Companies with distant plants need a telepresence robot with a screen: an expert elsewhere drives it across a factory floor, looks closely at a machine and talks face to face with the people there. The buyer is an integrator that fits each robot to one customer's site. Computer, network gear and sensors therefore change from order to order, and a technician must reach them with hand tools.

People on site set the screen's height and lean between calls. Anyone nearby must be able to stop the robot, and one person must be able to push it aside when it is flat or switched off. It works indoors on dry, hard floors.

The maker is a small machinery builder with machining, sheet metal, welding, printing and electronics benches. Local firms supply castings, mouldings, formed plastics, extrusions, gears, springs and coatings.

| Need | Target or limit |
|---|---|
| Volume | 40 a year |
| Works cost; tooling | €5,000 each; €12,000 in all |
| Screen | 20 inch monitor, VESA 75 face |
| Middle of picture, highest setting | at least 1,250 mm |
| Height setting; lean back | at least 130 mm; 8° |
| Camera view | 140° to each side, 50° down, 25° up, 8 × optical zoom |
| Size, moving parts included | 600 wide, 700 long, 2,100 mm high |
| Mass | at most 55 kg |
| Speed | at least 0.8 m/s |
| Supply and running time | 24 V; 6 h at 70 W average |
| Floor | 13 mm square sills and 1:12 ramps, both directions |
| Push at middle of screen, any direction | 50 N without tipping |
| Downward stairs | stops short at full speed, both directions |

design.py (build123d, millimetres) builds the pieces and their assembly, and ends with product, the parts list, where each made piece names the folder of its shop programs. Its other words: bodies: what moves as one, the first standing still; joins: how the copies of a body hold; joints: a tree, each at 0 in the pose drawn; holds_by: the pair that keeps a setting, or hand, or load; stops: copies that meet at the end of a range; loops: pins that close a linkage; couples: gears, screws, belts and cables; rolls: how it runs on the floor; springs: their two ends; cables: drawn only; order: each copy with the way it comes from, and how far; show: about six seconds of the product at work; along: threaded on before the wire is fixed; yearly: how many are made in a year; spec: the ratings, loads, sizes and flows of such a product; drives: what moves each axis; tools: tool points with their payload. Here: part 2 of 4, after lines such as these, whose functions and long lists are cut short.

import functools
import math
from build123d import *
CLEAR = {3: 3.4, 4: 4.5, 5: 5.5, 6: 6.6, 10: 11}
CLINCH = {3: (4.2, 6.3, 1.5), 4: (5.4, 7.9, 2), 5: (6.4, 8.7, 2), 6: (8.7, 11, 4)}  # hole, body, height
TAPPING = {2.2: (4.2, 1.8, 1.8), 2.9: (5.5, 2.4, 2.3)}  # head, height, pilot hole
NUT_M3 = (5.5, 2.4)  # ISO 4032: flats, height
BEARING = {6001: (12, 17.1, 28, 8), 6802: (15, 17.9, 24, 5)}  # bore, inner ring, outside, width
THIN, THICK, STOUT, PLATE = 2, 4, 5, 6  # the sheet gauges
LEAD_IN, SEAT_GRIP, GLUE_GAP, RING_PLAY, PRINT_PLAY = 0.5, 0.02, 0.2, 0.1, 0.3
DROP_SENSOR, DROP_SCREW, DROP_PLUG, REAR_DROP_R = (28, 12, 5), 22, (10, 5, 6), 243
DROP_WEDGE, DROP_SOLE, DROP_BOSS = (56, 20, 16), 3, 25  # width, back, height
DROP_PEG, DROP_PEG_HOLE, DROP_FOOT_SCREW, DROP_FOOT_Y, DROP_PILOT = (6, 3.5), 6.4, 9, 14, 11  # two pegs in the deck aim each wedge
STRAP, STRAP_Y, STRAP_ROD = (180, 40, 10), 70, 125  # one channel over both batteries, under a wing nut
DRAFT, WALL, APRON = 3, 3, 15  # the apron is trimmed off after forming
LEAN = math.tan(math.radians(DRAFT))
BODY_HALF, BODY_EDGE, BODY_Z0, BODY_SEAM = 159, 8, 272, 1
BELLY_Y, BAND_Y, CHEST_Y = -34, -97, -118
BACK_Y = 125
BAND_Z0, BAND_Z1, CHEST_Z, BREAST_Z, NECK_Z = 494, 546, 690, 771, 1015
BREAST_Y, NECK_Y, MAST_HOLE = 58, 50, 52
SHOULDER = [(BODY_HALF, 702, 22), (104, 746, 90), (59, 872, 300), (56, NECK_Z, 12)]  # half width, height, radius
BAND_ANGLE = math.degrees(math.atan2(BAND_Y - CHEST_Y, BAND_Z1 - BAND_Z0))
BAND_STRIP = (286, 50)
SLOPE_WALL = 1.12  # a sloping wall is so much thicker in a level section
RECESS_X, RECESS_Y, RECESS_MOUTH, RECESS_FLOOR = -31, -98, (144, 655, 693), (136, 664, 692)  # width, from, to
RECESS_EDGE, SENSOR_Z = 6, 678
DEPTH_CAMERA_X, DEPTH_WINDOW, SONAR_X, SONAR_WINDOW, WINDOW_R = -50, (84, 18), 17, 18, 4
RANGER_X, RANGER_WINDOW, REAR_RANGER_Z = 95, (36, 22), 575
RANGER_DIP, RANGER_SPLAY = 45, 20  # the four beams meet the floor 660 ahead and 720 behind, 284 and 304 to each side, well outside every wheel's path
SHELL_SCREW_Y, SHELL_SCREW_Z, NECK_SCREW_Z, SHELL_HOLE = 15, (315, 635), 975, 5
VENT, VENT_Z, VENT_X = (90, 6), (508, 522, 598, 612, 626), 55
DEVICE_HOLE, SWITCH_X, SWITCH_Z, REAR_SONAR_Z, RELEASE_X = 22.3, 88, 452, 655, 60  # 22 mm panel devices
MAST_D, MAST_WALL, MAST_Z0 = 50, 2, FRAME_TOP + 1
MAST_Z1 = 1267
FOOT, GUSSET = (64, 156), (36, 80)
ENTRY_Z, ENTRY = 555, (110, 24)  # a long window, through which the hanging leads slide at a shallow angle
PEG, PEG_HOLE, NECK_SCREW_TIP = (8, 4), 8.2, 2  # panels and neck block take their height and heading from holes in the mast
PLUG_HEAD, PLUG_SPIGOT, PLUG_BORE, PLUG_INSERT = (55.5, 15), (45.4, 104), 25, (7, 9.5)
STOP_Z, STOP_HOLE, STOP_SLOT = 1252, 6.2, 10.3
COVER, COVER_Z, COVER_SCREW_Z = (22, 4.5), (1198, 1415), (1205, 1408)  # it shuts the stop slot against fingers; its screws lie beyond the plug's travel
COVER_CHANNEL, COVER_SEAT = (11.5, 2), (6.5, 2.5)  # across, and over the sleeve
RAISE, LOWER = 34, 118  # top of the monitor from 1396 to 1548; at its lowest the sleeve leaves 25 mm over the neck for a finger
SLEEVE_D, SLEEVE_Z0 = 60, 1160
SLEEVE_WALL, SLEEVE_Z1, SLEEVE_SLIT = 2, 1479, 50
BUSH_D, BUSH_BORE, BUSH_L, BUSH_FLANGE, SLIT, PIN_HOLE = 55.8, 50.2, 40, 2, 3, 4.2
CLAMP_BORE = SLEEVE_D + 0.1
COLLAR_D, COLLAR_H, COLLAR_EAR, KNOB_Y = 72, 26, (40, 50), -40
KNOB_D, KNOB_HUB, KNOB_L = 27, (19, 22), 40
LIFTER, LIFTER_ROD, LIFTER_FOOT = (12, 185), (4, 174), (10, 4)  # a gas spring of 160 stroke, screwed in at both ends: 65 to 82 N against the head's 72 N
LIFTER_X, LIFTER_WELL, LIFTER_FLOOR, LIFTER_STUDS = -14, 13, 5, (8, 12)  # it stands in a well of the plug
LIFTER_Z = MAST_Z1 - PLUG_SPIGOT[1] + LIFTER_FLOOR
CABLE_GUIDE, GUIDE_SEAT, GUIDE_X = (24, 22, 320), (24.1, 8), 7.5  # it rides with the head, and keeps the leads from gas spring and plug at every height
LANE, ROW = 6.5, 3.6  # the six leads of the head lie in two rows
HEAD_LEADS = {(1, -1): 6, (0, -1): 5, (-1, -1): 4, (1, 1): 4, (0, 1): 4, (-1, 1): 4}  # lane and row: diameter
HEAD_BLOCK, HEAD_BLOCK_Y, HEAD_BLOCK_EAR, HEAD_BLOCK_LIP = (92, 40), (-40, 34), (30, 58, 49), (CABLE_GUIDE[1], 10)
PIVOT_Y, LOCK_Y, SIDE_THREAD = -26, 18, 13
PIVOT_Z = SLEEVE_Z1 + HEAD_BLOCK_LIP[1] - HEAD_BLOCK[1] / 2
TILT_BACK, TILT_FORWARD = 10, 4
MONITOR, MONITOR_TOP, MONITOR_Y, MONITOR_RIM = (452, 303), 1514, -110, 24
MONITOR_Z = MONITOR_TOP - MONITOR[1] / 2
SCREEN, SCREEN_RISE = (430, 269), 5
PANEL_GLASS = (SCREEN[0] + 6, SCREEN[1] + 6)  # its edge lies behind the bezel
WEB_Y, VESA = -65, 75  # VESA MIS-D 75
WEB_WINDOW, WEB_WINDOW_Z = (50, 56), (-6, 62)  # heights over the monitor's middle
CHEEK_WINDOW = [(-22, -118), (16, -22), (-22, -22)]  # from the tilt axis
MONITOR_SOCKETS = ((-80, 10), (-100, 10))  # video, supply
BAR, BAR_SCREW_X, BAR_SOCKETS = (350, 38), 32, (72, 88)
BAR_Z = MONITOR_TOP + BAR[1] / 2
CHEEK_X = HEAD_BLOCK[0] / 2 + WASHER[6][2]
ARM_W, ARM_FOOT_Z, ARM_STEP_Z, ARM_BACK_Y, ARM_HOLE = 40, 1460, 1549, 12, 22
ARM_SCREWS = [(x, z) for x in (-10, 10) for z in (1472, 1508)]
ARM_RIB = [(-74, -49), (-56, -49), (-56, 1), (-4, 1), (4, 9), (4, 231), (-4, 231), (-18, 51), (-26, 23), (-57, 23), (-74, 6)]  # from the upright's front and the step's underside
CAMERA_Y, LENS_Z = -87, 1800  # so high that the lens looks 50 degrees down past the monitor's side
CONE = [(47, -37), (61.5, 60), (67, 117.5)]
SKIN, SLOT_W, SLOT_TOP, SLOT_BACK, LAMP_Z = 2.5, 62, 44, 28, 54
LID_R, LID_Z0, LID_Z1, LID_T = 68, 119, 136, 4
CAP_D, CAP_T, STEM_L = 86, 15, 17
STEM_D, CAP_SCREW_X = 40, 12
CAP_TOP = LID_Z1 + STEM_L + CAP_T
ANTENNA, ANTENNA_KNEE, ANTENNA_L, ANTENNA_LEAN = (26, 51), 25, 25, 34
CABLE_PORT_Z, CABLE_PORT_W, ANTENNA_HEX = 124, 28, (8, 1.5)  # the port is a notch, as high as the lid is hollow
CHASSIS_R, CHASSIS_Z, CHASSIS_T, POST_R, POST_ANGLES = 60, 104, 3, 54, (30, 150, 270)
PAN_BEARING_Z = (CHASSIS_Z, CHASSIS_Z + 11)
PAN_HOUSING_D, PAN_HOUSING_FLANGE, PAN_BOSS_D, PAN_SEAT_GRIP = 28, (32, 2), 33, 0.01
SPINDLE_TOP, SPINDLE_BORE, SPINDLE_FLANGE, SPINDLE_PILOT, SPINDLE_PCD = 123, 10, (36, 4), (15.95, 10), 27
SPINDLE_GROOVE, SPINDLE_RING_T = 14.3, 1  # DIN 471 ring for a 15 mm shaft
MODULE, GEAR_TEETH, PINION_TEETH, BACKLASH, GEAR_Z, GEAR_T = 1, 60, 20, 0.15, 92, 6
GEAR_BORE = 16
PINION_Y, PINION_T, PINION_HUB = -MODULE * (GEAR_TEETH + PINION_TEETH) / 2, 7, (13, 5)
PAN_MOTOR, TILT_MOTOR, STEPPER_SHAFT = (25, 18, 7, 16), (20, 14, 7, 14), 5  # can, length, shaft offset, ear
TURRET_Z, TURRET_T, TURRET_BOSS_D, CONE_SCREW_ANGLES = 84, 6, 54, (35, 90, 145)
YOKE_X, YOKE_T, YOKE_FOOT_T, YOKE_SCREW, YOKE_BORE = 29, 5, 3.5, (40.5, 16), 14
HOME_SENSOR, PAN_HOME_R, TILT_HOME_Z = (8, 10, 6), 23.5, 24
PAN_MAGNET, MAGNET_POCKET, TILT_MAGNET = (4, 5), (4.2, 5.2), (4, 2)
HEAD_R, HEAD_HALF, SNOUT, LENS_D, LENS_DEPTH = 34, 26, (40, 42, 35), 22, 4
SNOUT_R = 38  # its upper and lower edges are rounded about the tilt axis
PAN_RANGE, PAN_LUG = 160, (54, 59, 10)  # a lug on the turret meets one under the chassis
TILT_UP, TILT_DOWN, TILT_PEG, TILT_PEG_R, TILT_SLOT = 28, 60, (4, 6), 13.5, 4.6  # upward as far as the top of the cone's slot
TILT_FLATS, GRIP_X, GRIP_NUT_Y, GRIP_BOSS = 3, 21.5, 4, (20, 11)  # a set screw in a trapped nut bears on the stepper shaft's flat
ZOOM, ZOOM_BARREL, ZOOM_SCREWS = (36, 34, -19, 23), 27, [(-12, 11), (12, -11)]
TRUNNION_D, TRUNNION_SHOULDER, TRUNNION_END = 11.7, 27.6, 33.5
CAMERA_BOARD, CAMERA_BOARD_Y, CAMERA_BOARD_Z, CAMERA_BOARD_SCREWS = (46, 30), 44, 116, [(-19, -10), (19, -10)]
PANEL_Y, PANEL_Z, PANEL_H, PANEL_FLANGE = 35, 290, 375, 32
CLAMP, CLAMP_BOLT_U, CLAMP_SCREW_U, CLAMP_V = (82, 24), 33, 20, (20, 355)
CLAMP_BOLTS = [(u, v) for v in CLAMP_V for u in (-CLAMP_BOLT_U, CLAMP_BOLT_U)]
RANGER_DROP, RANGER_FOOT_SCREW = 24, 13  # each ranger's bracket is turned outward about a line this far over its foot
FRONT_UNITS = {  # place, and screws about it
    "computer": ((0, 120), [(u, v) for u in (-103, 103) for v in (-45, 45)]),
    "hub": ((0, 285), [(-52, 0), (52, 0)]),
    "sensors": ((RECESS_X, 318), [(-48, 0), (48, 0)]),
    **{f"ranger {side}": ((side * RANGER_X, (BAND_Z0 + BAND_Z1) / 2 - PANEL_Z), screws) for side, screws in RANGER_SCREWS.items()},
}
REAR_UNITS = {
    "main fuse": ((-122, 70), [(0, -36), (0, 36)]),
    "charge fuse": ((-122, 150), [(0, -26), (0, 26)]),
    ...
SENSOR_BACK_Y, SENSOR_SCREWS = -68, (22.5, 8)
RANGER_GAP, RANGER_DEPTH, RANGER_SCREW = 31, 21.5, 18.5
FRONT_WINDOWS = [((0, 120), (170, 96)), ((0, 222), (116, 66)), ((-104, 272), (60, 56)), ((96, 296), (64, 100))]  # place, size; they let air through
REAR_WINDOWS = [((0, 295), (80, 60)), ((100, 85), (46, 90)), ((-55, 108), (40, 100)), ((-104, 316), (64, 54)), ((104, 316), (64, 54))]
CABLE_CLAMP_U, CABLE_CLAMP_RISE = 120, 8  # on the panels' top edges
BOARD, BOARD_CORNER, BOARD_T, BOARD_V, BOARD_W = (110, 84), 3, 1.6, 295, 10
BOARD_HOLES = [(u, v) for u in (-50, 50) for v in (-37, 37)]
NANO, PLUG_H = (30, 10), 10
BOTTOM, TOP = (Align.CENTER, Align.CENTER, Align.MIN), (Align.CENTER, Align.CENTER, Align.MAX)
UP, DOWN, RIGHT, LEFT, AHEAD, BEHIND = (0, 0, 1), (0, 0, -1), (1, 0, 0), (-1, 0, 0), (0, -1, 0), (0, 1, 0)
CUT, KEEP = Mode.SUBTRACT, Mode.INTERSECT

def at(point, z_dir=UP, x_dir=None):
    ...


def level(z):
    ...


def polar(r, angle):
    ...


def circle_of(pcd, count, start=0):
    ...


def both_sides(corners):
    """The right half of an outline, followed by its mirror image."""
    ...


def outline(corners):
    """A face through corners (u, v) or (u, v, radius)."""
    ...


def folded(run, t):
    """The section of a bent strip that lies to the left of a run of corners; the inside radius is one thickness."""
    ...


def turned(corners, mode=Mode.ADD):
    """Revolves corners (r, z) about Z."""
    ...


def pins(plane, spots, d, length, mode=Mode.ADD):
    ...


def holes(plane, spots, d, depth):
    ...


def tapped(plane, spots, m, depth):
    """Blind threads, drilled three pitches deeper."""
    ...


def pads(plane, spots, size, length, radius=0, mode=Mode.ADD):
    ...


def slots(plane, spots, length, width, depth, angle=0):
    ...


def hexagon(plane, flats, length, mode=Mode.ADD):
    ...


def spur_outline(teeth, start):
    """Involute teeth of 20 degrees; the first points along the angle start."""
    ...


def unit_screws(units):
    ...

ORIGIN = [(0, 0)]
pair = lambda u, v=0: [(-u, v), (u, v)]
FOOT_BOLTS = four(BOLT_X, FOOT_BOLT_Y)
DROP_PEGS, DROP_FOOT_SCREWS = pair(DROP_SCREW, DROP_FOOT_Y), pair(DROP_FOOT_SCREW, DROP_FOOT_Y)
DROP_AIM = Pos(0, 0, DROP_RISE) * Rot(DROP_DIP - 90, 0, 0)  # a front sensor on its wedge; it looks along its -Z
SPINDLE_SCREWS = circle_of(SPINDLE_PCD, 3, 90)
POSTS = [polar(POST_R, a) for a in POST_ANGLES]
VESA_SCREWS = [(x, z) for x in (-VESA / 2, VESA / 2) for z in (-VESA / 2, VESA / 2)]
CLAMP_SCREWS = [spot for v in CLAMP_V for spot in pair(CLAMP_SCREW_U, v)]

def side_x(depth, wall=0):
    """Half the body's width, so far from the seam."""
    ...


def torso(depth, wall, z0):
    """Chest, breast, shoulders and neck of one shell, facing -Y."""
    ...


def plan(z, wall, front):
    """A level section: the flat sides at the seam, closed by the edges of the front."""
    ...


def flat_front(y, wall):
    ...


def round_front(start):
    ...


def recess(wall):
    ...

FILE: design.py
@functools.cache
def front_form(wall):
    band = plan(BAND_Z0, wall, flat_front(BAND_Y + SLOPE_WALL * wall, wall))
    foot, chest, pocket = plan(BODY_Z0, wall, round_front), torso(-CHEST_Y, wall, BAND_Z1), recess(wall)
    with BuildPart() as form:
        add(chest)
        add(pocket, mode=CUT)
        on = lambda solid, edge: min(face.distance_to(edge @ 0.5) for face in solid.faces()) < 1e-3
        fillet(form.edges(Select.LAST).filter_by(lambda e: on(pocket, e) and on(chest, e)), RECESS_EDGE - wall)
        loft([plan(BAND_Z1, wall, flat_front(CHEST_Y + wall, wall)), band], ruled=True)
        loft([band, foot], ruled=True)
        extrude(foot, APRON, dir=DOWN)
    return form.part


@functools.cache
def back_form(wall):
    with BuildPart() as form:
        add(torso(BACK_Y, wall, BODY_Z0 - APRON), rotation=(0, 0, 180))
    return form.part


def side_seat(side, y, z):
    """Where a screw meets the side of the body or of the neck; its Z points outward."""
    (x0, z0, _), (x1, z1, _) = SHOULDER[2:]
    taper = math.atan2(x0 - x1, z1 - z0) if z > z0 else 0
    x = x0 - (z - z0) * math.tan(taper) if z > z0 else BODY_HALF
    return Plane((side * (x - abs(y) * LEAN / math.cos(taper)), y, z), z_dir=(side * math.cos(taper), math.copysign(LEAN, y), math.sin(taper)))


def side_seats(end, heights):
    return [side_seat(side, end * SHELL_SCREW_Y, z) for side in (1, -1) for z in heights]


BAND = Plane((0, (BAND_Y + CHEST_Y) / 2, (BAND_Z0 + BAND_Z1) / 2), x_dir=RIGHT, z_dir=Vector(AHEAD).rotate(Axis.X, BAND_ANGLE))
BACK = Plane((0, BACK_Y, 0), x_dir=LEFT, z_dir=BEHIND)
STOP_SEAT = Plane((0, (BACK_Y + BREAST_Y) / 2, (CHEST_Z + BREAST_Z) / 2), x_dir=LEFT, z_dir=(0, BREAST_Z - CHEST_Z, BACK_Y - BREAST_Y))
BACK_DEVICES = [(-SWITCH_X, SWITCH_Z), (SWITCH_X, SWITCH_Z), (0, REAR_SONAR_Z)]
SLOPE_SEATS = [STOP_SEAT.location * Pos(u, 0) for u in (0, RELEASE_X)]
DEVICE_SEATS = [BACK.location * Pos(*spot) for spot in BACK_DEVICES] + SLOPE_SEATS
VENTS = [(x, z) for x in (-VENT_X, VENT_X) for z in VENT_Z]
BEAM_FALL = (BACK_Y - WALL / 2 + BAND.origin.Y) * math.tan(math.radians(RANGER_DIP))  # the back lies further from its rangers than the band from its own
RANGER_WINDOWS = [Pos(side * RANGER_X, BAND.origin.Z) * Rot(0, 0, side * RANGER_SPLAY) for side in (1, -1)]
REAR_RANGER_WINDOWS = [Pos(side * RANGER_X, REAR_RANGER_Z) * Rot(0, 0, side * RANGER_SPLAY) * Pos(0, -BEAM_FALL) for side in (1, -1)]
BACK_BAND = BACK.location * Pos(0, REAR_RANGER_WINDOWS[0].position.Y)


def shell(form, end):
    with BuildPart() as part:
        add(form(0))
        add(form(WALL), mode=CUT)
        split(bisect_by=level(BODY_Z0))
        split(bisect_by=Plane((0, end * BODY_SEAM / 2, 0), z_dir=(0, end, 0)))
        holes(level(NECK_Z + 1), ORIGIN, MAST_HOLE, 4 * WALL)
        for seat in side_seats(end, (*SHELL_SCREW_Z, NECK_SCREW_Z)):
            holes(seat.offset(1), ORIGIN, SHELL_HOLE, 2 * WALL)
    return part.part


def make_front_shell():
    with BuildPart() as front:
        add(shell(front_form, -1))
        pads(Plane.XZ.offset(-RECESS_Y + 1), [(DEPTH_CAMERA_X, SENSOR_Z)], DEPTH_WINDOW, -2 * WALL, WINDOW_R, CUT)
        holes(Plane.XZ.offset(-RECESS_Y + 1), [(SONAR_X, SENSOR_Z)], SONAR_WINDOW, 2 * WALL)
        pads(Plane.XZ.offset(-CHEST_Y), RANGER_WINDOWS, RANGER_WINDOW, CHEST_Y - BAND_Y, WINDOW_R, CUT)
    return front.part


def make_back_shell():
    with BuildPart() as back:
        add(shell(back_form, 1))
        slots(BACK, VENTS, *VENT, 2 * WALL)
        pads(BACK, REAR_RANGER_WINDOWS, RANGER_WINDOW, -WALL - 1, WINDOW_R, CUT)
        holes(BACK, BACK_DEVICES, DEVICE_HOLE, 2 * WALL)
        holes(STOP_SEAT.offset(1), [(0, 0), (RELEASE_X, 0)], DEVICE_HOLE, 2 * WALL)
    return back.part


def make_band_window():
    with BuildPart() as window:
        pads(Plane.XY, ORIGIN, BAND_STRIP, THIN, 3)
    return window.part


def make_neck_block():
    seats = [seat.offset(-WALL) for end in (-1, 1) for seat in side_seats(end, [NECK_SCREW_Z])]
    with BuildPart() as block:
        pads(level(NECK_SCREW_Z - 8), ORIGIN, (2 * SHOULDER[2][0], 2 * SHELL_SCREW_Y + 16), 16)
        for seat in seats:
            split(bisect_by=seat, keep=Keep.BOTTOM)
        pins(level(NECK_SCREW_Z - 8), ORIGIN, MAST_D + 20, 16)
        for seat in seats:
            holes(seat, ORIGIN, 5, 10)
        holes(level(NECK_SCREW_Z + 8), ORIGIN, MAST_D + 0.6, 16)
        holes(Plane.XZ.offset(MAST_D / 2 + 10), [(0, NECK_SCREW_Z)], 5, 12)
    return block.part


# ======== Mast and sleeve
def ring(d, bore, length):
    with BuildPart() as part:
        Cylinder(d / 2, length, align=BOTTOM)
        holes(level(length), ORIGIN, bore, length)
    return part.part


def make_mast():
    with BuildPart() as mast:
        add(ring(MAST_D, MAST_D - 2 * MAST_WALL, MAST_Z1 - MAST_Z0))
        slots(Plane.YZ.offset(MAST_D / 2), [(0, ENTRY_Z - MAST_Z0)], *ENTRY, MAST_D / 2, 90)
        holes(Plane.XZ.offset(MAST_D / 2), [(0, PANEL_Z + v - MAST_Z0) for v in CLAMP_V], PEG_HOLE, MAST_D)
        pins(Plane.XZ, [(0, NECK_SCREW_Z - MAST_Z0)], PIN_HOLE, MAST_D, CUT)
        pins(Plane.XZ, [(0, STOP_Z - MAST_Z0)], STOP_HOLE, -MAST_D, CUT)
    return mast.part


def make_mast_foot():
    with BuildPart() as foot:
        pads(Plane.XY, ORIGIN, FOOT, PLATE, 6)
        holes(level(PLATE), ORIGIN, MAST_D + 0.4, PLATE)
        holes(level(PLATE), FOOT_BOLTS, CLEAR[6], PLATE)
        holes(level(PLATE), [(0, STRAP_Y)], 6, PLATE)
    return foot.part


def make_gusset():
    reach, height = GUSSET
    with BuildPart() as gusset:
        extrude(outline([(6, 0), (reach, 0), (reach, 6), (6, height), (0, height), (0, 6)]), THICK)
    return gusset.part


def make_mast_grommet():
    outer, inner, (length, width) = MAST_D / 2, MAST_D / 2 - MAST_WALL, ENTRY
    with BuildPart() as grommet:
        with BuildSketch(Plane.YZ):
            SlotOverall(length + 3, width + 3, rotation=90)
        extrude(amount=MAST_D)
        add(Pos(0, 0, -length) * ring(2 * outer + 3, 2 * inner - 2, 2 * length), mode=KEEP)
        add(Pos(0, 0, MAST_Z0 - ENTRY_Z) * make_mast(), mode=CUT)
        slots(Plane.YZ.offset(MAST_D), ORIGIN, length - 3, width - 3, MAST_D, 90)
    return grommet.part


def make_cable_guide():
    return ring(*CABLE_GUIDE)


def make_head_grommet():
    """Its oversize in the cable guide closes each hole on its lead, so no plug of the head bears a pull; its slits are left out."""
    r = CABLE_GUIDE[1] / 2 + 0.2
    with BuildPart() as grommet:
        turned([(0, -14), (r - 1, -14), (r, -13), (r, 0), (r + 3, 0), (r + 3, 2), (0, 2)])
        for (lane, row), d in HEAD_LEADS.items():
            holes(level(2), [(-LANE * lane, ROW * row)], d, 16)
    return grommet.part


def make_grommet(hole, wall):
    with BuildPart() as grommet:
        r, lip = hole / 2, 1.5
        turned([(r - 2, -lip), (r + lip, -lip), (r + lip, 0), (r, 0), (r, wall), (r + lip, wall), (r + lip, wall + lip), (r - 2, wall + lip)])
    return grommet.part


def plug_blank():
    (head, high), (spigot, deep) = PLUG_HEAD, PLUG_SPIGOT
    with BuildPart() as blank:
        turned([(0, -deep), (spigot / 2 - 1, -deep), (spigot / 2, 1 - deep), (spigot / 2, 0), (head / 2, 0), (head / 2, high - 1), (head / 2 - 1, high), (0, high)])
    return blank.part


def make_mast_plug():
    high, (spigot, deep), e = PLUG_HEAD[1], PLUG_SPIGOT, LEAD_IN
    bore, well, floor = PLUG_BORE / 2, LIFTER_WELL / 2, LIFTER_Z - MAST_Z1
    cable_way = [(0, -deep), (bore + e, -deep), (bore, e - deep), (bore, high - e), (bore + e, high), (0, high)]
    spring_well = [(0, -deep), (CLEAR[4] / 2, -deep), (CLEAR[4] / 2, floor), (well, floor), (well, high - e), (well + e, high), (0, high)]
    with BuildPart() as plug:
        add(plug_blank())
        for x, section in ((GUIDE_X, cable_way), (LIFTER_X, spring_well)):
            revolve(Pos(x, 0) * (Plane.XZ * outline(section)), Axis((x, 0, 0), UP), mode=CUT)
        pins(Plane.XZ.offset(-spigot / 2), [(0, STOP_Z - MAST_Z1)], *PLUG_INSERT, CUT)
    return plug.part


def make_lifting_spring():
    """The gas spring's cylinder, which hangs from its stud."""
    (d, length), stud = LIFTER, LIFTER_STUDS[0]
    with BuildPart() as cylinder:
        turned([(0, -length), (d / 2, -length, 1.5), (d / 2, 0, 1), *[(r, -z) for r, z in shank(4, stud)[::-1]]])
        pins(level(-length), ORIGIN, LIFTER_ROD[0] + 0.1, LIFTER_ROD[1], CUT)
    return cylinder.part


def make_lifting_rod():
    (d, length), (foot, high) = LIFTER_ROD, LIFTER_FOOT
    with BuildPart() as rod:
        turned([*shank(4, LIFTER_STUDS[1]), (foot / 2, 0), (foot / 2, high, 1), (d / 2, high), (d / 2, high + length), (0, high + length)])
    return rod.part


STOP_SLOT_Z = (STOP_Z - RAISE - 5, STOP_Z + LOWER + 5)
FRONT_FACE, REAR_FACE = lambda y: Plane((0, y, 0), RIGHT, AHEAD), lambda y: Plane((0, y, 0), LEFT, BEHIND)


def make_sleeve():
    r = SLEEVE_D / 2
    with BuildPart() as sleeve:
        add(ring(SLEEVE_D, SLEEVE_D - 2 * SLEEVE_WALL, SLEEVE_Z1 - SLEEVE_Z0))
        slots(REAR_FACE(r), [(0, sum(STOP_SLOT_Z) / 2 - SLEEVE_Z0)], STOP_SLOT_Z[1] - STOP_SLOT_Z[0], STOP_SLOT, r, 90)
        slots(FRONT_FACE(-r), ORIGIN, 2 * SLEEVE_SLIT, SLIT, r, 90)
        holes(REAR_FACE(r), [(0, COLLAR_H / 2)], PIN_HOLE, r)
        holes(REAR_FACE(r), [(0, z - SLEEVE_Z0) for z in COVER_SCREW_Z], TAPPING[2.9][2], r)
        holes(FRONT_FACE(-r), [(0, PIVOT_Z - SLEEVE_Z0)], PIN_HOLE, r)
    return sleeve.part


def make_slot_cover():
    """A saddle on the back of the sleeve, with a channel for the head of the stop screw."""
    r, (width, thick), (z0, z1), (low, high), screws = SLEEVE_D / 2, COVER, COVER_Z, STOP_SLOT_Z, [(0, z) for z in COVER_SCREW_Z]
    with BuildPart() as cover:
        turned([(r, z0), (r + thick, z0, 2), (r + thick, z1, 2), (r, z1)])
        pads(REAR_FACE(0), [(0, (z0 + z1) / 2)], (width, z1 - z0), r + thick, 5, KEEP)
        slots(REAR_FACE(r + COVER_CHANNEL[1]), [(0, (low + high) / 2)], high - low + 1, COVER_CHANNEL[0], r, 90)
        pins(REAR_FACE(r + COVER_SEAT[1]), screws, COVER_SEAT[0], thick, CUT)
        holes(REAR_FACE(r + thick), screws, 3.2, r)
    return cover.part


def make_guide_bush():
    r, bore, e = BUSH_D / 2, BUSH_BORE / 2, LEAD_IN
    with BuildPart() as bush:
        turned([(bore + e, -BUSH_FLANGE), (SLEEVE_D / 2, -BUSH_FLANGE), (SLEEVE_D / 2, 0), (r, 0), (r, BUSH_L - e), (r - e, BUSH_L),
                (bore + e, BUSH_L), (bore, BUSH_L - e), (bore, e - BUSH_FLANGE)])
        pads(level(-BUSH_FLANGE), [(0, -r)], (SLIT, r), BUSH_L + BUSH_FLANGE, mode=CUT)
        holes(REAR_FACE(r), [(0, COLLAR_H / 2)], PIN_HOLE, r)
    return bush.part


def collar_outline():
    width, reach = COLLAR_EAR
    with BuildSketch() as sketch:
        Circle(COLLAR_D / 2)
        with Locations((0, -reach / 2)):
            RectangleRounded(width, reach, 3)
        fillet(sketch.vertices().filter_by(lambda v: abs(math.hypot(v.X, v.Y) - COLLAR_D / 2) < 0.01 and v.Y < -1), 5.5)
    return sketch.face()


def clamp_bore(z0, z1):
    r, e = CLAMP_BORE / 2, LEAD_IN
    turned([(0, z0), (r + e, z0), (r, z0 + e), (r, z1), (0, z1)], CUT)


def make_collar():
    with BuildPart() as collar:
        extrude(collar_outline(), COLLAR_H)
        clamp_bore(0, COLLAR_H)
        pads(Plane.XY, [(0, KNOB_Y)], (SLIT, -KNOB_Y), COLLAR_H, mode=CUT)
        pins(Plane.YZ, [(KNOB_Y, COLLAR_H / 2)], CLEAR[6], -COLLAR_D, CUT)
        pins(Plane.YZ, [(KNOB_Y, COLLAR_H / 2)], 6, COLLAR_D, CUT)
        holes(REAR_FACE(COLLAR_D / 2), [(0, COLLAR_H / 2)], 4, 10)
    return collar.part


def make_knob():
    hub, long = KNOB_HUB
    with BuildPart() as knob:
        turned([(0, -KNOB_L), (2.4, -KNOB_L), (3, 0.6 - KNOB_L), (3, 0), (hub / 2 - 3, 0), (hub / 2 - 1, 8), (hub / 2 + 2, long), (KNOB_D / 2, long + 2),
                (KNOB_D / 2, 45, 3), (0, 45)])
        pins(level(long), circle_of(KNOB_D + 3, 10), 5.5, 45, CUT)
    return knob.part


# ======== Head
def head_block_outline():
    (front, back), (ear, reach, _) = HEAD_BLOCK_Y, HEAD_BLOCK_EAR
    return outline(both_sides([(HEAD_BLOCK[0] / 2, front, 5), (HEAD_BLOCK[0] / 2, back, 5), (ear / 2, back, 8.5), (ear / 2, reach, 4)]))


def make_head_block():
    width, height = HEAD_BLOCK
    with BuildPart() as block:
        extrude(head_block_outline(), height / 2, both=True)
        clamp_bore(-height / 2, height / 2 - HEAD_BLOCK_LIP[1])
        holes(level(height / 2), [(GUIDE_X, 0)], HEAD_BLOCK_LIP[0], height)
        holes(level(height / 2), [(LIFTER_X, 0)], 4, height)
        pins(level(height / 2 - HEAD_BLOCK_LIP[1]), [(GUIDE_X, 0)], *GUIDE_SEAT, CUT)
        pads(level(-height / 2), [(0, HEAD_BLOCK_EAR[1])], (SLIT, 2 * HEAD_BLOCK_EAR[1]), height, mode=CUT)
        pins(Plane.YZ, [(HEAD_BLOCK_EAR[2], 0)], CLEAR[6], -width, CUT)
        pins(Plane.YZ, [(HEAD_BLOCK_EAR[2], 0)], 6, width, CUT)
        holes(FRONT_FACE(HEAD_BLOCK_Y[0]), ORIGIN, 4, -HEAD_BLOCK_Y[0])
        for side in (1, -1):
            tapped(Plane((side * width / 2, 0, 0), (0, side, 0), (side, 0, 0)), [(side * y, 0) for y in (PIVOT_Y, LOCK_Y)], 6, SIDE_THREAD)
    return block.part


def make_head_bracket():
    """The origin is on the tilt axis."""
    web, reach, radius = WEB_Y - PIVOT_Y, LOCK_Y - PIVOT_Y + 13, LOCK_Y - PIVOT_Y
    low, high = MONITOR_Z - VESA / 2 - 12 - PIVOT_Z, BAR_Z + 12 - PIVOT_Z
    side = [(web - 1, low), (web + 18, low, 4), (reach, -22, 12), (reach, 22, 12), (web + 18, high, 4), (web - 1, high)]
    play = math.degrees(0.3 / radius)
    with BuildPart() as bracket:
        extrude(level(low) * folded(both_sides([(CHEEK_X, reach), (CHEEK_X, web + THIN)]), THIN), high - low)
        extrude(Plane.YZ * outline(side), 2 * CHEEK_X, both=True, mode=KEEP)
        extrude(Plane.YZ * outline([(*corner, 5) for corner in CHEEK_WINDOW]), 2 * CHEEK_X, both=True, mode=CUT)
        holes(Plane.YZ.offset(2 * CHEEK_X), ORIGIN, 6.2, 4 * CHEEK_X)
        with BuildSketch(Plane.YZ):
            SlotArc(Edge.make_circle(radius, start_angle=play - TILT_FORWARD, end_angle=TILT_BACK - play), CLEAR[6])
        extrude(amount=2 * CHEEK_X, both=True, mode=CUT)
        face = FRONT_FACE(web)
        holes(face, [(x, z + MONITOR_Z - PIVOT_Z) for x, z in VESA_SCREWS] + pair(BAR_SCREW_X, BAR_Z - PIVOT_Z), CLEAR[4], THIN)
        holes(face, [(x, z - PIVOT_Z) for x, z in ARM_SCREWS], CLINCH[5][0], THIN)
        pads(face, [(0, z + MONITOR_Z - PIVOT_Z) for z in WEB_WINDOW_Z], WEB_WINDOW, -THIN, 8, CUT)
    return bracket.part


def make_camera_arm():
    """The origin is in the middle of the cap's top."""
    place = lambda y, z: (y - CAMERA_Y, z - LENS_Z - CAP_TOP)
    foot, back = place(WEB_Y + THIN, ARM_FOOT_Z), ARM_BACK_Y - CAMERA_Y
    step = place(0, ARM_STEP_Z)[1]
    with BuildPart() as arm:
        extrude(Plane.YZ * folded([(-16, 0), (back, 0), (back, step + STOUT), (foot[0], step + STOUT), foot], STOUT), ARM_W / 2, both=True)
        holes(level(STOUT), pair(CAP_SCREW_X), CLEAR[4] + 0.5, STOUT)
        holes(REAR_FACE(foot[0] + STOUT), [(x, place(0, z)[1]) for x, z in ARM_SCREWS], CLEAR[5], STOUT)
        holes(REAR_FACE(back + STOUT), [(0, CABLE_PORT_Z - CAP_TOP)], ARM_HOLE, STOUT)
    return arm.part


def make_arm_rib():
    """It is welded to the arm's edge, from the foot over the step to the upright."""
    with BuildPart() as rib:
        extrude(Plane.YZ * outline(ARM_RIB), THIN, dir=RIGHT)
    return rib.part


def make_monitor():
    """Z points out of the VESA face."""
    (w, h), depth = MONITOR, WEB_Y - MONITOR_Y
    with BuildPart() as monitor:
        pads(level(-depth), ORIGIN, MONITOR, MONITOR_RIM - 8, 3)
        for z, size, radius in ((MONITOR_RIM - 8 - depth, MONITOR, 3), (MONITOR_RIM - depth, (w - 30, h - 30), 8)):
            with BuildSketch(level(z)):
                RectangleRounded(*size, radius)
        loft()
        for z, size in ((MONITOR_RIM - depth, (330, 200)), (0, (280, 160))):
            with BuildSketch(level(z)):
                RectangleRounded(*size, 15)
        loft()
        pads(level(-depth), [(0, SCREEN_RISE)], SCREEN, 2, mode=CUT)
        pads(level(2 - depth), [(0, SCREEN_RISE)], [side + 3 for side in PANEL_GLASS], 2, mode=CUT)
        pins(level(-depth), [(-x, 10 - h / 2) for x in (168, 178, 188, 198)], 5, -0.8)
        pins(level(-depth), [(-212, 10 - h / 2)], 9, -1)
        pads(Plane.XY, [(x, y) for x in range(-120, 121, 10) if abs(x) > 55 for y in (-55, 55)], (4, 26), -1.5, mode=CUT)
        for (x, y), size in zip(MONITOR_SOCKETS, ((12, 20), (11, 11))):
            pads(Plane.XY, [(-x, y)], size, 10, 2)
        holes(Plane.XY, VESA_SCREWS, 4, 10)
    return monitor.part


def make_screen():
    with BuildPart() as screen:
        pads(Plane.XY, ORIGIN, PANEL_GLASS, 2)
    return screen.part


def make_speaker_bar():
    depth = WEB_Y - MONITOR_Y
    with BuildPart() as bar:
        pads(Plane.YZ.offset(-BAR[0] / 2), [(0, -depth / 2)], (BAR[1], depth), BAR[0], 3)
        pads(level(-depth), pair(92), (152, 26), 1, 3, CUT)
        pads(level(1 - depth), [(x, y) for x in (-92, 92) for y in (-9, -4.5, 0, 4.5, 9)], (144, 2), 1, mode=CUT)
        pads(level(-depth), ORIGIN, (8, 20), -2, 3.5)
        pads(Plane.XY, [(-x, 0) for x in BAR_SOCKETS], (9, 13), 8, 2)
        holes(Plane.XY, pair(BAR_SCREW_X), 4, 10)
    return bar.part


# ======== Camera: the origin is where pan and tilt axes cross
def cone_r(z, wall=0):
    arc = Edge.make_three_point_arc(*CONE)
    return arc.arc_center.X + math.sqrt((arc.radius - wall) ** 2 - (z - arc.arc_center.Y) ** 2)


def cone_seat(angle, z, under):
    """A flat seat so far under the cone's outside; its Z points outward."""
    return Plane((*polar(cone_r(z) - under, angle), z), z_dir=(*polar(1, angle), 0))


CONE_SEATS = [cone_seat(a, TURRET_Z, 0.6) for a in CONE_SCREW_ANGLES]
LAMP_SEAT = cone_seat(-90, LAMP_Z, SKIN + 1)
STEPPER_EARS = lambda motor: pair(motor[3], motor[2])
PAN_MOTOR_SCREWS = [(x, y + PINION_Y) for x, y in STEPPER_EARS(PAN_MOTOR)]
YOKE_SCREWS = [(side * YOKE_SCREW[0], end * YOKE_SCREW[1]) for side in (1, -1) for end in (-1, 1)]

def make_camera_cone():
    (_, z0), (_, z1), (_, z2) = CONE
    with BuildPart() as cone:
        for wall, mode in ((0, Mode.ADD), (SKIN, CUT)):
            foot, top = (cone_r(z0 + wall, wall), z0 + wall), (cone_r(z2, wall), z2)
            with BuildSketch(Plane.XZ) as half:
                with BuildLine():
                    ThreePointArc(foot, (cone_r(z1, wall), z1), top)
                    Polyline(top, (0, z2), (0, z0 + wall), foot)
                make_face()
                fillet(half.vertices().sort_by_distance(foot)[0], 6 - wall)
            revolve(axis=Axis.Z, mode=mode)
        slots(REAR_FACE(SLOT_BACK), [(0, SLOT_TOP - 100)], 200, SLOT_W, 120, 90)
        pins(LAMP_SEAT, ORIGIN, 10, SKIN)
        pins(LAMP_SEAT, ORIGIN, 5 + PRINT_PLAY, 2 * SKIN, CUT)
        for seat in CONE_SEATS:
            pins(seat, ORIGIN, 6.5, 2, CUT)
            holes(seat, ORIGIN, 3.2, 2 * SKIN)
    return cone.part


def make_camera_lid():
    ceiling = LID_Z1 - LID_T
    with BuildPart() as lid:
        turned([(CONE[2][0], LID_Z0), (LID_R, LID_Z1, 4), (0, LID_Z1), (0, ceiling), (LID_R - SKIN, ceiling, 1.5), (CONE[2][0] - SKIN, LID_Z0)])
        pins(level(ceiling), pair(CAP_SCREW_X), 10, -5)
        top = level(LID_Z1)
        holes(top, pair(CAP_SCREW_X), 5, LID_T + 5)
        holes(top, POSTS, 3.2, LID_T)
        holes(top, pair(*ANTENNA), 6.4, LID_T)
        for spot in pair(*ANTENNA):
            hexagon(Plane((*spot, LID_Z1)), ANTENNA_HEX[0] + PRINT_PLAY, -ANTENNA_HEX[1], CUT)
        pads(REAR_FACE(LID_R), [(0, LID_Z0)], (CABLE_PORT_W, 2 * (ceiling - LID_Z0)), -8, 2, CUT)
    return lid.part


def make_camera_cap():
    e = LEAD_IN
    with BuildPart() as cap:
        turned([(0, 0), (STEM_D / 2 - e, 0), (STEM_D / 2, e), (STEM_D / 2, STEM_L), (CAP_D / 2 - e, STEM_L), (CAP_D / 2, STEM_L + e),
                (CAP_D / 2, STEM_L + CAP_T, 5), (0, STEM_L + CAP_T)])
        holes(level(STEM_L + CAP_T), pair(CAP_SCREW_X), CLEAR[4], STEM_L + CAP_T)
    return cap.part


def pan_lug(angle, z):
    """Each of the two lugs fills half of what the pan leaves of a full turn."""
    (inner, outer, high), half = PAN_LUG, (180 - PAN_RANGE) / 2
    revolve(Rot(0, 0, angle - half) * (Plane.XZ * outline([(inner, z), (outer, z), (outer, z + high), (inner, z + high)])), Axis.Z, 2 * half)


def make_camera_chassis():
    floor, ceiling, boss = level(CHASSIS_Z + CHASSIS_T), LID_Z1 - LID_T, PAN_BEARING_Z[1] + BEARING[6802][3] - PAN_HOUSING_FLANGE[1]
    board_posts = [(x, y + CAMERA_BOARD_Y) for x, y in CAMERA_BOARD_SCREWS]
    with BuildPart() as chassis:
        pins(floor, ORIGIN, 2 * CHASSIS_R, -CHASSIS_T)
        pins(level(CHASSIS_Z), ORIGIN, PAN_BOSS_D, boss - CHASSIS_Z)
        pins(level(CHASSIS_Z), POSTS, 9, ceiling - CHASSIS_Z)
        pins(level(CHASSIS_Z), board_posts, 6, CAMERA_BOARD_Z - CHASSIS_Z)
        pins(level(CHASSIS_Z), PAN_MOTOR_SCREWS, 6, -3)
        pan_lug(90, CHASSIS_Z - PAN_LUG[2])
        holes(level(boss), ORIGIN, PAN_HOUSING_D + PRINT_PLAY, boss - CHASSIS_Z)
        holes(level(ceiling), POSTS, TAPPING[2.9][2], 10)
        holes(level(CAMERA_BOARD_Z), board_posts, TAPPING[2.2][2], 8)
        holes(floor, PAN_MOTOR_SCREWS, TAPPING[2.2][2], 2 * CHASSIS_T)
        holes(floor, [(0, PINION_Y)], 9, CHASSIS_T)
        pads(floor, [(-PAN_HOME_R, 0)], (HOME_SENSOR[0] + PRINT_PLAY, HOME_SENSOR[1] + PRINT_PLAY), -CHASSIS_T, mode=CUT)
    return chassis.part


def make_pan_housing():
    (_, _, seat, width), (flange, thick), (z0, high), e = BEARING[6802], PAN_HOUSING_FLANGE, PAN_BEARING_Z, 0.3
    r, outer, low, z1 = (seat - PAN_SEAT_GRIP) / 2, PAN_HOUSING_D / 2, z0 + width, high + width
    with BuildPart() as housing:
        turned([(r + e, z0), (outer - e, z0), (outer, z0 + e), (outer, z1 - thick), (flange / 2, z1 - thick), (flange / 2, z1 - e), (flange / 2 - e, z1),
                (r + e, z1), (r, z1 - e), (r, high), (r - 1.5, high), (r - 1.5, low), (r, low), (r, z0 + e)])
    return housing.part


def make_pan_spindle():
    (flange, thick), (pilot, long), (d, shoulder, _, width), e = SPINDLE_FLANGE, SPINDLE_PILOT, BEARING[6802], 0.3
    z0, groove = GEAR_Z + GEAR_T, PAN_BEARING_Z[1] + width
    with BuildPart() as spindle:
        turned([(SPINDLE_BORE / 2 + LEAD_IN, z0 - long), (pilot / 2 - e, z0 - long), (pilot / 2, z0 - long + e), (pilot / 2, z0), (flange / 2, z0), (flange / 2, z0 + thick),
                (shoulder / 2 - 0.2, z0 + thick), (shoulder / 2 - 0.2, CHASSIS_Z), (d / 2, CHASSIS_Z), (d / 2, groove), (SPINDLE_GROOVE / 2, groove),
                (SPINDLE_GROOVE / 2, groove + SPINDLE_RING_T + RING_PLAY), (d / 2, groove + SPINDLE_RING_T + RING_PLAY), (d / 2, SPINDLE_TOP - e), (d / 2 - e, SPINDLE_TOP),
                (SPINDLE_BORE / 2 + LEAD_IN, SPINDLE_TOP), (SPINDLE_BORE / 2, SPINDLE_TOP - LEAD_IN), (SPINDLE_BORE / 2, z0 - long + LEAD_IN)])
        holes(level(z0 + thick), SPINDLE_SCREWS, 3, thick)
    return spindle.part


def make_pan_gear():
    with BuildPart() as gear:
        extrude(spur_outline(GEAR_TEETH, 0), GEAR_T, dir=UP)
        holes(level(GEAR_T), ORIGIN, GEAR_BORE, GEAR_T)
        holes(level(GEAR_T), SPINDLE_SCREWS, CLEAR[3], GEAR_T)
        pins(Plane.XY, [(-PAN_HOME_R, 0)], *MAGNET_POCKET, CUT)
    return gear.part


def make_pan_pinion():
    hub, high = PINION_HUB
    with BuildPart() as pinion:
        extrude(spur_outline(PINION_TEETH, 0), PINION_T, dir=UP)
        pins(level(PINION_T), ORIGIN, hub, high)
        holes(level(PINION_T + high), ORIGIN, STEPPER_SHAFT, PINION_T + high)
        pins(Plane.YZ, [(0, PINION_T + high / 2)], 3, hub, CUT)
    return pinion.part


def make_turret_plate():
    top, low = TURRET_Z + TURRET_T, TURRET_Z - 5
    inside_cone = lambda z0, gap: [(0, z0), (cone_r(z0, SKIN) - gap, z0), (cone_r(top, SKIN) - gap, top), (0, top)]
    with BuildPart() as plate:
        for angle in CONE_SCREW_ANGLES:
            pads(Plane(Rot(0, 0, angle)).offset(low), [(CHASSIS_R - 1, 0)], (14, 10), TURRET_Z - low + 1)
        turned(inside_cone(TURRET_Z, 0.4))
        turned(inside_cone(low, 0.1), KEEP)
        pins(level(top), ORIGIN, TURRET_BOSS_D, GEAR_Z - top)
        pan_lug(-90, top)
        holes(level(GEAR_Z), ORIGIN, GEAR_BORE + PRINT_PLAY, GEAR_Z - TURRET_Z)
        holes(level(GEAR_Z), SPINDLE_SCREWS, CLEAR[3], GEAR_Z - TURRET_Z)
        holes(level(top), YOKE_SCREWS, TAPPING[2.9][2], TURRET_T)
        for seat in CONE_SEATS:
            holes(seat, ORIGIN, TAPPING[2.9][2], 12)
    return plate.part


def make_yoke_cheek():
    outside = Plane.YZ.offset(YOKE_X + YOKE_T)
    swing = (TILT_UP + TILT_DOWN) / 2 - math.degrees((TILT_SLOT - TILT_PEG[0]) / 2 / TILT_PEG_R)
    with BuildPart() as cheek:
        extrude(Plane.YZ.offset(YOKE_X) * outline(both_sides([(20, -20, 19), (22, TURRET_Z)])), YOKE_T)
        pads(level(TURRET_Z), [(YOKE_X + 8.5, 0)], (17, 43), -YOKE_FOOT_T)
        holes(level(TURRET_Z), [(YOKE_SCREW[0], y) for y in (-YOKE_SCREW[1], YOKE_SCREW[1])], 3.2, YOKE_FOOT_T)
        holes(outside, ORIGIN, YOKE_BORE, YOKE_T)
        with BuildSketch(outside):
            SlotArc(Edge.make_circle(TILT_PEG_R, start_angle=270 - swing, end_angle=270 + swing), TILT_SLOT)
        extrude(amount=-YOKE_T, mode=CUT)
        holes(outside, STEPPER_EARS(TILT_MOTOR), TAPPING[2.2][2], YOKE_T)
        holes(outside, [(0, LAMP_Z + 8)], 12, YOKE_T)
        pads(outside, [(0, TILT_HOME_Z)], (HOME_SENSOR[1] + PRINT_PLAY, HOME_SENSOR[0] + PRINT_PLAY), -YOKE_T, mode=CUT)
    return cheek.part


def snout(wall):
    """The block round the lens, less a wall."""
    wide, high, reach = SNOUT
    with BuildPart() as block:
        pads(FRONT_FACE(wall - reach), ORIGIN, (wide - 2 * wall, high - 2 * wall), wall - reach, 5 - wall)
        pins(Plane.YZ.offset(-HEAD_HALF), ORIGIN, 2 * (SNOUT_R - wall), 2 * HEAD_HALF, KEEP)
    return block.part


def lens_shell():
    """The right half of the lens head, without the bore of its trunnion."""
    with BuildPart() as half:
        for wall, mode in ((0, Mode.ADD), (SKIN, CUT)):
            revolve(outline([(0, 0), (HEAD_HALF - wall, 0), (HEAD_HALF - wall, HEAD_R - wall, 4 - wall), (0, HEAD_R - wall)]), Axis.X, mode=mode)
            add(snout(wall), mode=mode)
        split(bisect_by=Plane.YZ)
        holes(FRONT_FACE(-SNOUT[2]), ORIGIN, ZOOM_BARREL + 1, 2 * SKIN)
        side = Plane.YZ.offset(HEAD_HALF)
        pins(side, ZOOM_SCREWS, 10, ZOOM[0] / 2 - HEAD_HALF)
        holes(side, ZOOM_SCREWS, CLEAR[3], HEAD_HALF)
        holes(side, ZOOM_SCREWS, 6.4, 2)
        pins(side, [polar(TILT_PEG_R, 270 - (TILT_DOWN - TILT_UP) / 2)], *TILT_PEG)
        revolve(outline([(HEAD_HALF, 0), (TRUNNION_END, 0), (TRUNNION_END, TRUNNION_D / 2 - LEAD_IN), (TRUNNION_END - LEAD_IN, TRUNNION_D / 2),
                         (TRUNNION_SHOULDER, TRUNNION_D / 2), (TRUNNION_SHOULDER, 8.5), (HEAD_HALF, 8.5)]), Axis.X)
    return half.part


def make_right_lens_shell():
    inside, (flats, high) = ZOOM[0] / 2 + PRINT_PLAY, NUT_M3
    with BuildPart() as half:
        add(lens_shell())
        pads(Plane.YZ.offset(inside), ORIGIN, GRIP_BOSS, HEAD_HALF - SKIN - inside, 2)
        with BuildSketch(Plane.YZ.offset(TRUNNION_END)):
            Circle((STEPPER_SHAFT + PRINT_PLAY) / 2)
            Rectangle(TILT_FLATS + 0.2, 2 * STEPPER_SHAFT, mode=KEEP)
        extrude(amount=-TRUNNION_END, mode=CUT)
        pads(Plane.YZ.offset(GRIP_X + flats / 2 + PRINT_PLAY), [(GRIP_NUT_Y + (high - PRINT_PLAY) / 2, 0)], (high + PRINT_PLAY, 6.6), -flats - 1, mode=CUT)
        pins(REAR_FACE(0), [(-GRIP_X, 0)], CLEAR[3], HEAD_R, CUT)
    return half.part


def make_left_lens_shell():
    with BuildPart() as half:
        add(mirror(lens_shell(), Plane.YZ, mode=Mode.PRIVATE))
        pins(Plane.YZ, ORIGIN, 7, -TRUNNION_END, CUT)
        pins(Plane.YZ, [(0, TILT_HOME_Z)], TILT_MAGNET[0] + PRINT_PLAY, -HEAD_HALF, CUT)
    return half.part


def make_zoom_block():
    wide, high, front, back = ZOOM
    with BuildPart() as block:
        pads(FRONT_FACE(front), ORIGIN, (wide, high), front - back, 2)
        pins(FRONT_FACE(front), ORIGIN, ZOOM_BARREL, SNOUT[2] + front)
        holes(FRONT_FACE(-SNOUT[2]), ORIGIN, LENS_D - 2, LENS_DEPTH)
        pins(FRONT_FACE(LENS_DEPTH - SNOUT[2]), ORIGIN, LENS_D, 1, CUT)
        for x in (wide / 2, 6 - wide / 2):
            holes(Plane.YZ.offset(x), ZOOM_SCREWS, 3, 6)
    return block.part


def make_lens():
    r = LENS_D / 2
    with BuildPart() as lens:
        with BuildSketch(Plane.XZ):
            with BuildLine():
                Polyline((0, 3), (0, 0), (r, 0), (r, 1), (r - 1, 1))
                TangentArc((0, 3), (r - 1, 1), tangent=RIGHT)
            make_face()
        revolve(axis=Axis.Z)
    return lens.part


def make_stepper(size):
    can, long, offset, ear = size
    with BuildPart() as motor:
        pins(Plane.XY, [(0, offset)], can, -long)
        pads(Plane.XY, [(0, offset)], (2 * ear + 6, 6), -0.8, 2.9)
        pads(level(2 - long), [(0, offset + can / 2)], (8, 6), 7)
        holes(Plane.XY, STEPPER_EARS(size), 2.4, 1)
        holes(Plane.XY, ORIGIN, STEPPER_SHAFT + 0.2, 4)
    return motor.part


def make_stepper_shaft(long, flats):
    with BuildPart() as shaft:
        pins(level(-3.8), ORIGIN, STEPPER_SHAFT, long + 3.8)
        pads(Plane.XY, pair(flats / 2 + 1), (2, STEPPER_SHAFT), long, mode=CUT)
    return shaft.part


def make_tilt_bush():
    r = YOKE_BORE / 2 + 0.04
    with BuildPart() as bush:
        turned([(6, -1), (9, -1), (9, 0), (r, 0), (r, YOKE_T - 0.5), (6, YOKE_T - 0.5)])
    return bush.part


def make_home_sensor():
    with BuildPart() as sensor:
        pads(Plane.XY, ORIGIN, HOME_SENSOR[:2], HOME_SENSOR[2])
    return sensor.part


def make_magnet(size):
    with BuildPart() as magnet:
        pins(Plane.XY, ORIGIN, *size)
    return magnet.part


def make_lamp():
    with BuildPart() as lamp:
        turned([(0, 0), (2.9, 0), (2.9, 1), (2.5, 1), (2.5, 8.6, 2.4), (0, 8.6)])
        pads(Plane.XY, pair(1.25), (0.5, 0.5), -4)
    return lamp.part


def make_camera_board():
    with BuildPart() as board:
        pads(Plane.XY, ORIGIN, CAMERA_BOARD, BOARD_T, 2)
        top = level(BOARD_T)
        pads(top, [(-4, 8)], (14, 14), 13)
        pads(top, [(6.5, 9)], (6, 12), 11)
        pads(top, [(0, -12)], (24, 5), 11)
        pads(top, [(0, -4)], (20, 8), 2)
        pins(top, pair(19, -2), 3, 2)
        holes(top, CAMERA_BOARD_SCREWS, 2.4, BOARD_T)
    return board.part


def make_antenna():
    """A hinged whip on its RP-SMA bulkhead socket; it leans toward +X."""
    with BuildPart() as antenna:
        turned([(0, -8), (3, -8), (3, 0), (4.5, 0), (4.5, 12), (3.5, 13), (3.5, ANTENNA_KNEE), (0, ANTENNA_KNEE)])
        hexagon(Plane.XY, ANTENNA_HEX[0], -ANTENNA_HEX[1])
        pins(Plane((0, 4, ANTENNA_KNEE), z_dir=AHEAD), ORIGIN, 8, 8)
        whip = outline([(0, 0), (2.8, 0), (1.8, ANTENNA_L, 1.5), (0, ANTENNA_L)])
        knee = Pos(0, 0, ANTENNA_KNEE) * Rot(0, ANTENNA_LEAN, 0)
        revolve(knee * (Plane.XZ * whip), Axis.Z.located(knee))
    return antenna.part


# ======== Equipment panels and what they carry: Z points out of the panel
def panel(screws, windows):
    run = both_sides([(side_x(PANEL_Y - PANEL_FLANGE, WALL), -PANEL_FLANGE), (side_x(PANEL_Y, WALL), 0)])
    with BuildPart() as sheet:
        extrude(Plane.XZ * folded(run, THIN), -PANEL_H)
        holes(Plane.XY, screws, CLINCH[4][0], THIN)
        holes(Plane.XY, CLAMP_SCREWS, 3.2, THIN)
        for spot, size in windows:
            pads(Plane.XY, [spot], size, -THIN, 8, CUT)
        for seat in side_seats(-1, SHELL_SCREW_Z):
            holes(Plane(FRONT.inverse() * seat.location), ORIGIN, CLINCH[4][0], WALL + THIN + 1)
    return sheet.part


def make_front_panel():
    with BuildPart() as front:
        add(panel(unit_screws(FRONT_UNITS), FRONT_WINDOWS))
        holes(Plane.XY, CLAMP_BOLTS, CLINCH[6][0], THIN)
    return front.part


def make_rear_panel():
    with BuildPart() as rear:
        add(panel(unit_screws(REAR_UNITS), REAR_WINDOWS))
        holes(Plane.XY, CLAMP_BOLTS, CLEAR[6], THIN)
        holes(Plane.XY, [(u, v + BOARD_V) for u, v in BOARD_HOLES], CLINCH[3][0], THIN)
    return rear.part


def make_tube_clamp():
    """It is screwed to its panel beforehand, and its peg hangs the panel on the mast."""
    back = PANEL_Y - THIN
    with BuildPart() as half:
        pads(level(0.75), ORIGIN, CLAMP, back - 0.75, 4)
        holes(Plane.XZ.offset(CLAMP[1]), ORIGIN, MAST_D, 2 * CLAMP[1])
        tip = MAST_D / 2 - PEG[1]
        turned([(0, tip), (PEG[0] / 2 - 1, tip), (PEG[0] / 2, tip + 1), (PEG[0] / 2, back), (0, back)])
        holes(level(back), pair(CLAMP_BOLT_U), 7, back)
        holes(level(back), pair(CLAMP_SCREW_U), TAPPING[2.9][2], 10)
    return half.part


def make_cable_clamp():
    """It clips on a panel's edge, which runs along X."""
    with BuildPart() as clamp:
        pads(level(-THIN - 2), [(0, 4.5)], (50, 19), THIN + 4, 2)
        pads(level(-THIN), [(0, -5)], (60, 10), THIN, mode=CUT)
        slots(level(2), [(0, CABLE_CLAMP_RISE)], 44, 6.5, THIN + 4)
    return clamp.part


FRONT = at((0, -PANEL_Y, PANEL_Z), AHEAD, RIGHT)
REAR = Rot(0, 0, 180) * FRONT
on_front = lambda unit: FRONT * Pos(*FRONT_UNITS[unit][0])
on_rear = lambda unit: REAR * Pos(*REAR_UNITS[unit][0])
SENSOR_FACE = Plane((0, SENSOR_Z - PANEL_Z - FRONT_UNITS["sensors"][0][1], -SENSOR_BACK_Y - PANEL_Y))
RANGER_FACE = Plane(Pos(0, RANGER_DROP, -BAND.origin.Y - PANEL_Y) * Rot(RANGER_DIP, 0, 0) * Pos(0, 0, -RANGER_GAP))
SENSOR_BRACKET_SCREWS = [(x - RECESS_X + way * u, 0) for x, u in zip((DEPTH_CAMERA_X, SONAR_X), SENSOR_SCREWS) for way in (-1, 1)]


def z_bracket(width, screws, face, reach):
    """A foot on the panel, a step outward, and a leaf whose outside is the plane face."""
    step, mid, along = 13, Vector(face.origin.Y, face.origin.Z), Vector(face.y_dir.Y, face.y_dir.Z)
    knee = mid + along * ((step - mid.X) / along.X)
    with BuildPart() as bracket:
        extrude(Plane.YZ * folded([tuple(mid + along * reach)[:2], tuple(knee)[:2], (step, THIN), (-8, THIN)], THIN), width / 2, both=True)
        holes(level(THIN), screws, CLEAR[4], THIN)
    return bracket.part


def make_sensor_bracket():
    with BuildPart() as bracket:
        add(z_bracket(128, FRONT_UNITS["sensors"][1], SENSOR_FACE, 12))
        holes(SENSOR_FACE, SENSOR_BRACKET_SCREWS, CLEAR[3], THIN)
    return bracket.part


def make_ranger_bracket():
    with BuildPart() as bracket:
        add(z_bracket(50, pair(RANGER_FOOT_SCREW), RANGER_FACE, 9))
        holes(RANGER_FACE, pair(RANGER_SCREW), CLEAR[3], THIN)
    return bracket.part


def make_depth_camera():
    with BuildPart() as camera:
        pads(Plane.XY, ORIGIN, (90, 25), 25, 12)
        holes(level(25), [(-30, 0), (-8, 0), (16, 0), (31, 0)], 10, 1.5)
        pads(Plane.YZ.offset(-40), [(0, 10)], (7, 12), -12, 2)
        pins(Plane.XY, pair(SENSOR_SCREWS[0]), 3, 6, CUT)
    return camera.part


def make_sonar():
    with BuildPart() as sonar:
        pads(Plane.XY, ORIGIN, (23, 22), 9, 1)
        turned([(0, 9), (8, 9), (8, 26), (6.5, 26), (6.5, 24), (0, 24)])
        pads(Plane.XZ.offset(11), [(0, 5)], (10, 5), 6)
        pins(Plane.XY, pair(SENSOR_SCREWS[1]), 3, 6, CUT)
    return sonar.part


def make_ranger():
    with BuildPart() as ranger:
        pads(Plane.XY, ORIGIN, (2 * RANGER_SCREW + 7.5, 7.5), 5, 3.5)
        pads(Plane.XY, ORIGIN, (29.5, 13), RANGER_DEPTH)
        holes(level(RANGER_DEPTH), pair(10), 6, 1)
        pads(Plane.XZ.offset(-6.5), [(0, 5)], (10, 5), -6)
        pins(Plane.XY, pair(RANGER_SCREW), 3, 5, CUT)
    return ranger.part


def make_drop_sensor():
    """It looks along -Z; its ears are screwed to the deck from the front, or to a wedge from behind."""
    length, width, ear = DROP_SENSOR
    with BuildPart() as sensor:
        pads(Plane.XY, ORIGIN, (2 * DROP_SCREW + 7, 7), ear, 3)
        pads(level(ear), ORIGIN, (length, width), -ear - THICK, 1)
        pins(level(-THICK), pair(8), 6, 1, CUT)
        pads(level(ear), ORIGIN, DROP_PLUG[:2], DROP_PLUG[2])
        holes(level(ear), pair(DROP_SCREW), 3, ear)
    return sensor.part


def make_drop_wedge():
    """It stands on the deck, and holds a front drop sensor at its dip; the plug lies in the notch."""
    (width, back, height), face = DROP_WEDGE, Plane(DROP_AIM).offset(DROP_SENSOR[2])
    with BuildPart() as wedge:
        pads(Plane.XY, [(0, back / 2)], (width, back), height)
        split(bisect_by=face.offset(THICK), keep=Keep.BOTTOM)
        pads(Plane.XY, [(0, back / 2)], (width, back), DROP_SOLE)
        pads(Plane.XY, [(0, back / 2)], (DROP_BOSS, back), height)
        split(bisect_by=face)
        pads(face, [(0, -height / 2)], (DROP_PLUG[0] + 2 * PRINT_PLAY, DROP_PLUG[1] + 2 * PRINT_PLAY + height), back, mode=CUT)
        pins(face, pair(DROP_SCREW), CLEAR[3], THICK, CUT)
        pins(Plane.XY, DROP_FOOT_SCREWS, TAPPING[2.9][2], DROP_PILOT, CUT)
        pins(Plane.XY, DROP_PEGS, DROP_PEG[0], -DROP_PEG[1])
        chamfer(wedge.edges().group_by(Axis.Z)[0], LEAD_IN)
    return wedge.part


def mounting_plate(size, screws):
    pads(Plane.XY, ORIGIN, size, THIN, 4)
    holes(level(THIN), screws, CLEAR[4], THIN)


COMPUTER_PORTS = {"supply": -52, "depth camera": -26, "hub": 0, "network": 26, "video": 52}
HUB_PORTS = {"supply": -32, "board": -16, "computer": 0, "speaker": 24}
FUSE_WAYS = {"12 V": (-21, 26), "19 V": (21, 26), "spare": (-21, 2), "5 V": (21, 2), "board": (-21, -22), "drives": (21, -22)}
CHARGE_WAYS = {"battery": (0, -14), "charger": (7, 14), "release": (-7, 14)}
CUT_OFF_WAYS = {"in": (14, 9), "out": (-14, 9), "minus": (0, -11)}
MINUS_WAYS = {"12 V": -26, "cut-off": -20.5, "board": -15, "battery": -6, "19 V": 4, "charger": 11, "5 V": 18, "drives": 25}


def make_computer():
    with BuildPart() as computer:
        mounting_plate((220, 110), FRONT_UNITS["computer"][1])
        pads(Plane.XY, ORIGIN, (190, 124), 46, 5)
        pads(level(46), [(u, 0) for u in range(-84, 85, 12)], (7, 124), -9, mode=CUT)
        pads(Plane.XZ.offset(-62), [(u, 22) for u in COMPUTER_PORTS.values()], (16, 10), -12, 2)
    return computer.part


def make_usb_hub():
    with BuildPart() as hub:
        mounting_plate((116, 20), FRONT_UNITS["hub"][1])
        pads(Plane.XY, ORIGIN, (90, 36), 20, 3)
        pads(Plane.XZ.offset(18), [(u, 11) for u in HUB_PORTS.values()], (13, 8), 8, 2)
    return hub.part


def make_main_fuse():
    with BuildPart() as holder:
        mounting_plate((18, 84), REAR_UNITS["main fuse"][1])
        pads(Plane.XY, ORIGIN, (24, 60), 18, 4)
        pins(level(18), [(0, -18), (0, 18)], 11, 4)
        pads(level(18), ORIGIN, (12, 16), 3, 1)
    return holder.part


def make_charge_fuse():
    with BuildPart() as holder:
        mounting_plate((18, 64), REAR_UNITS["charge fuse"][1])
        pads(Plane.XY, ORIGIN, (28, 40), 16, 3)
        pads(level(16), list(CHARGE_WAYS.values()), (9, 8), 6, 1)
        pads(level(16), pair(7), (5, 14), 10)
    return holder.part


def make_battery_cut_off():
    with BuildPart() as unit:
        mounting_plate((74, 18), REAR_UNITS["cut-off"][1])
        pads(Plane.XY, ORIGIN, (48, 40), 16, 3)
        pins(level(16), list(CUT_OFF_WAYS.values()), 10, 6)
    return unit.part


def make_fuse_block():
    with BuildPart() as block:
        mounting_plate((24, 136), REAR_UNITS["fuse block"][1])
        pads(Plane.XY, ORIGIN, (58, 112), 16, 5)
        pads(level(16), list(FUSE_WAYS.values()), (10, 14), 6, 1)
        pads(level(16), [(0, v) for v in range(-25, 36, 12)], (19, 5), 10)
        pins(level(16), [(0, 47)], 12, 6)
        pads(level(16), [(0, -46)], (56, 12), 6, 1)
    return block.part


def make_relay():
    with BuildPart() as relay:
        mounting_plate((16, 52), REAR_UNITS["relay"][1])
        pads(Plane.XY, ORIGIN, (28, 28), 24, 2)
        pads(level(24), [(-8, -6), (8, -6), (0, 8)], (8, 6), 6)
    return relay.part


def make_motor_driver():
    with BuildPart() as driver:
        mounting_plate((78, 92), REAR_UNITS["driver"][1])
        pads(Plane.XY, ORIGIN, (54, 86), 10, 2)
        pads(level(10), [(u, 0) for u in range(-24, 25, 6)], (2, 34), 12)
        pads(level(10), [(u, v) for u in (-14, 14) for v in (-32, 32)], (22, 12), 12, 1)
    return driver.part


def make_converter():
    with BuildPart() as converter:
        mounting_plate((84, 20), REAR_UNITS["19 V"][1])
        pads(Plane.XY, ORIGIN, (60, 52), 22, 3)
        pads(level(22), [(u, 0) for u in range(-24, 25, 6)], (3, 24), -6, mode=CUT)
        pads(level(22), [(0, -19), (-12, 19), (12, 19)], (12, 9), 4, 1)
    return converter.part


def make_controller_board():
    with BuildPart() as board:
        pads(Plane.XY, ORIGIN, BOARD, BOARD_T, BOARD_CORNER)
        holes(level(BOARD_T), BOARD_HOLES, 3.2, BOARD_T)
    return board.part


def make_connector(ways):
    """JST XH header with its keyed plug."""
    with BuildPart() as connector:
        pads(Plane.XY, ORIGIN, (2.5 * ways + 2.4, 5.75), 7)
        pads(level(7), ORIGIN, (2.5 * ways + 0.7, 4), PLUG_H - 7)
        pads(level(7), pair(1.25 * ways - 0.5, -2.4), (1, 0.8), 2)
    return connector.part
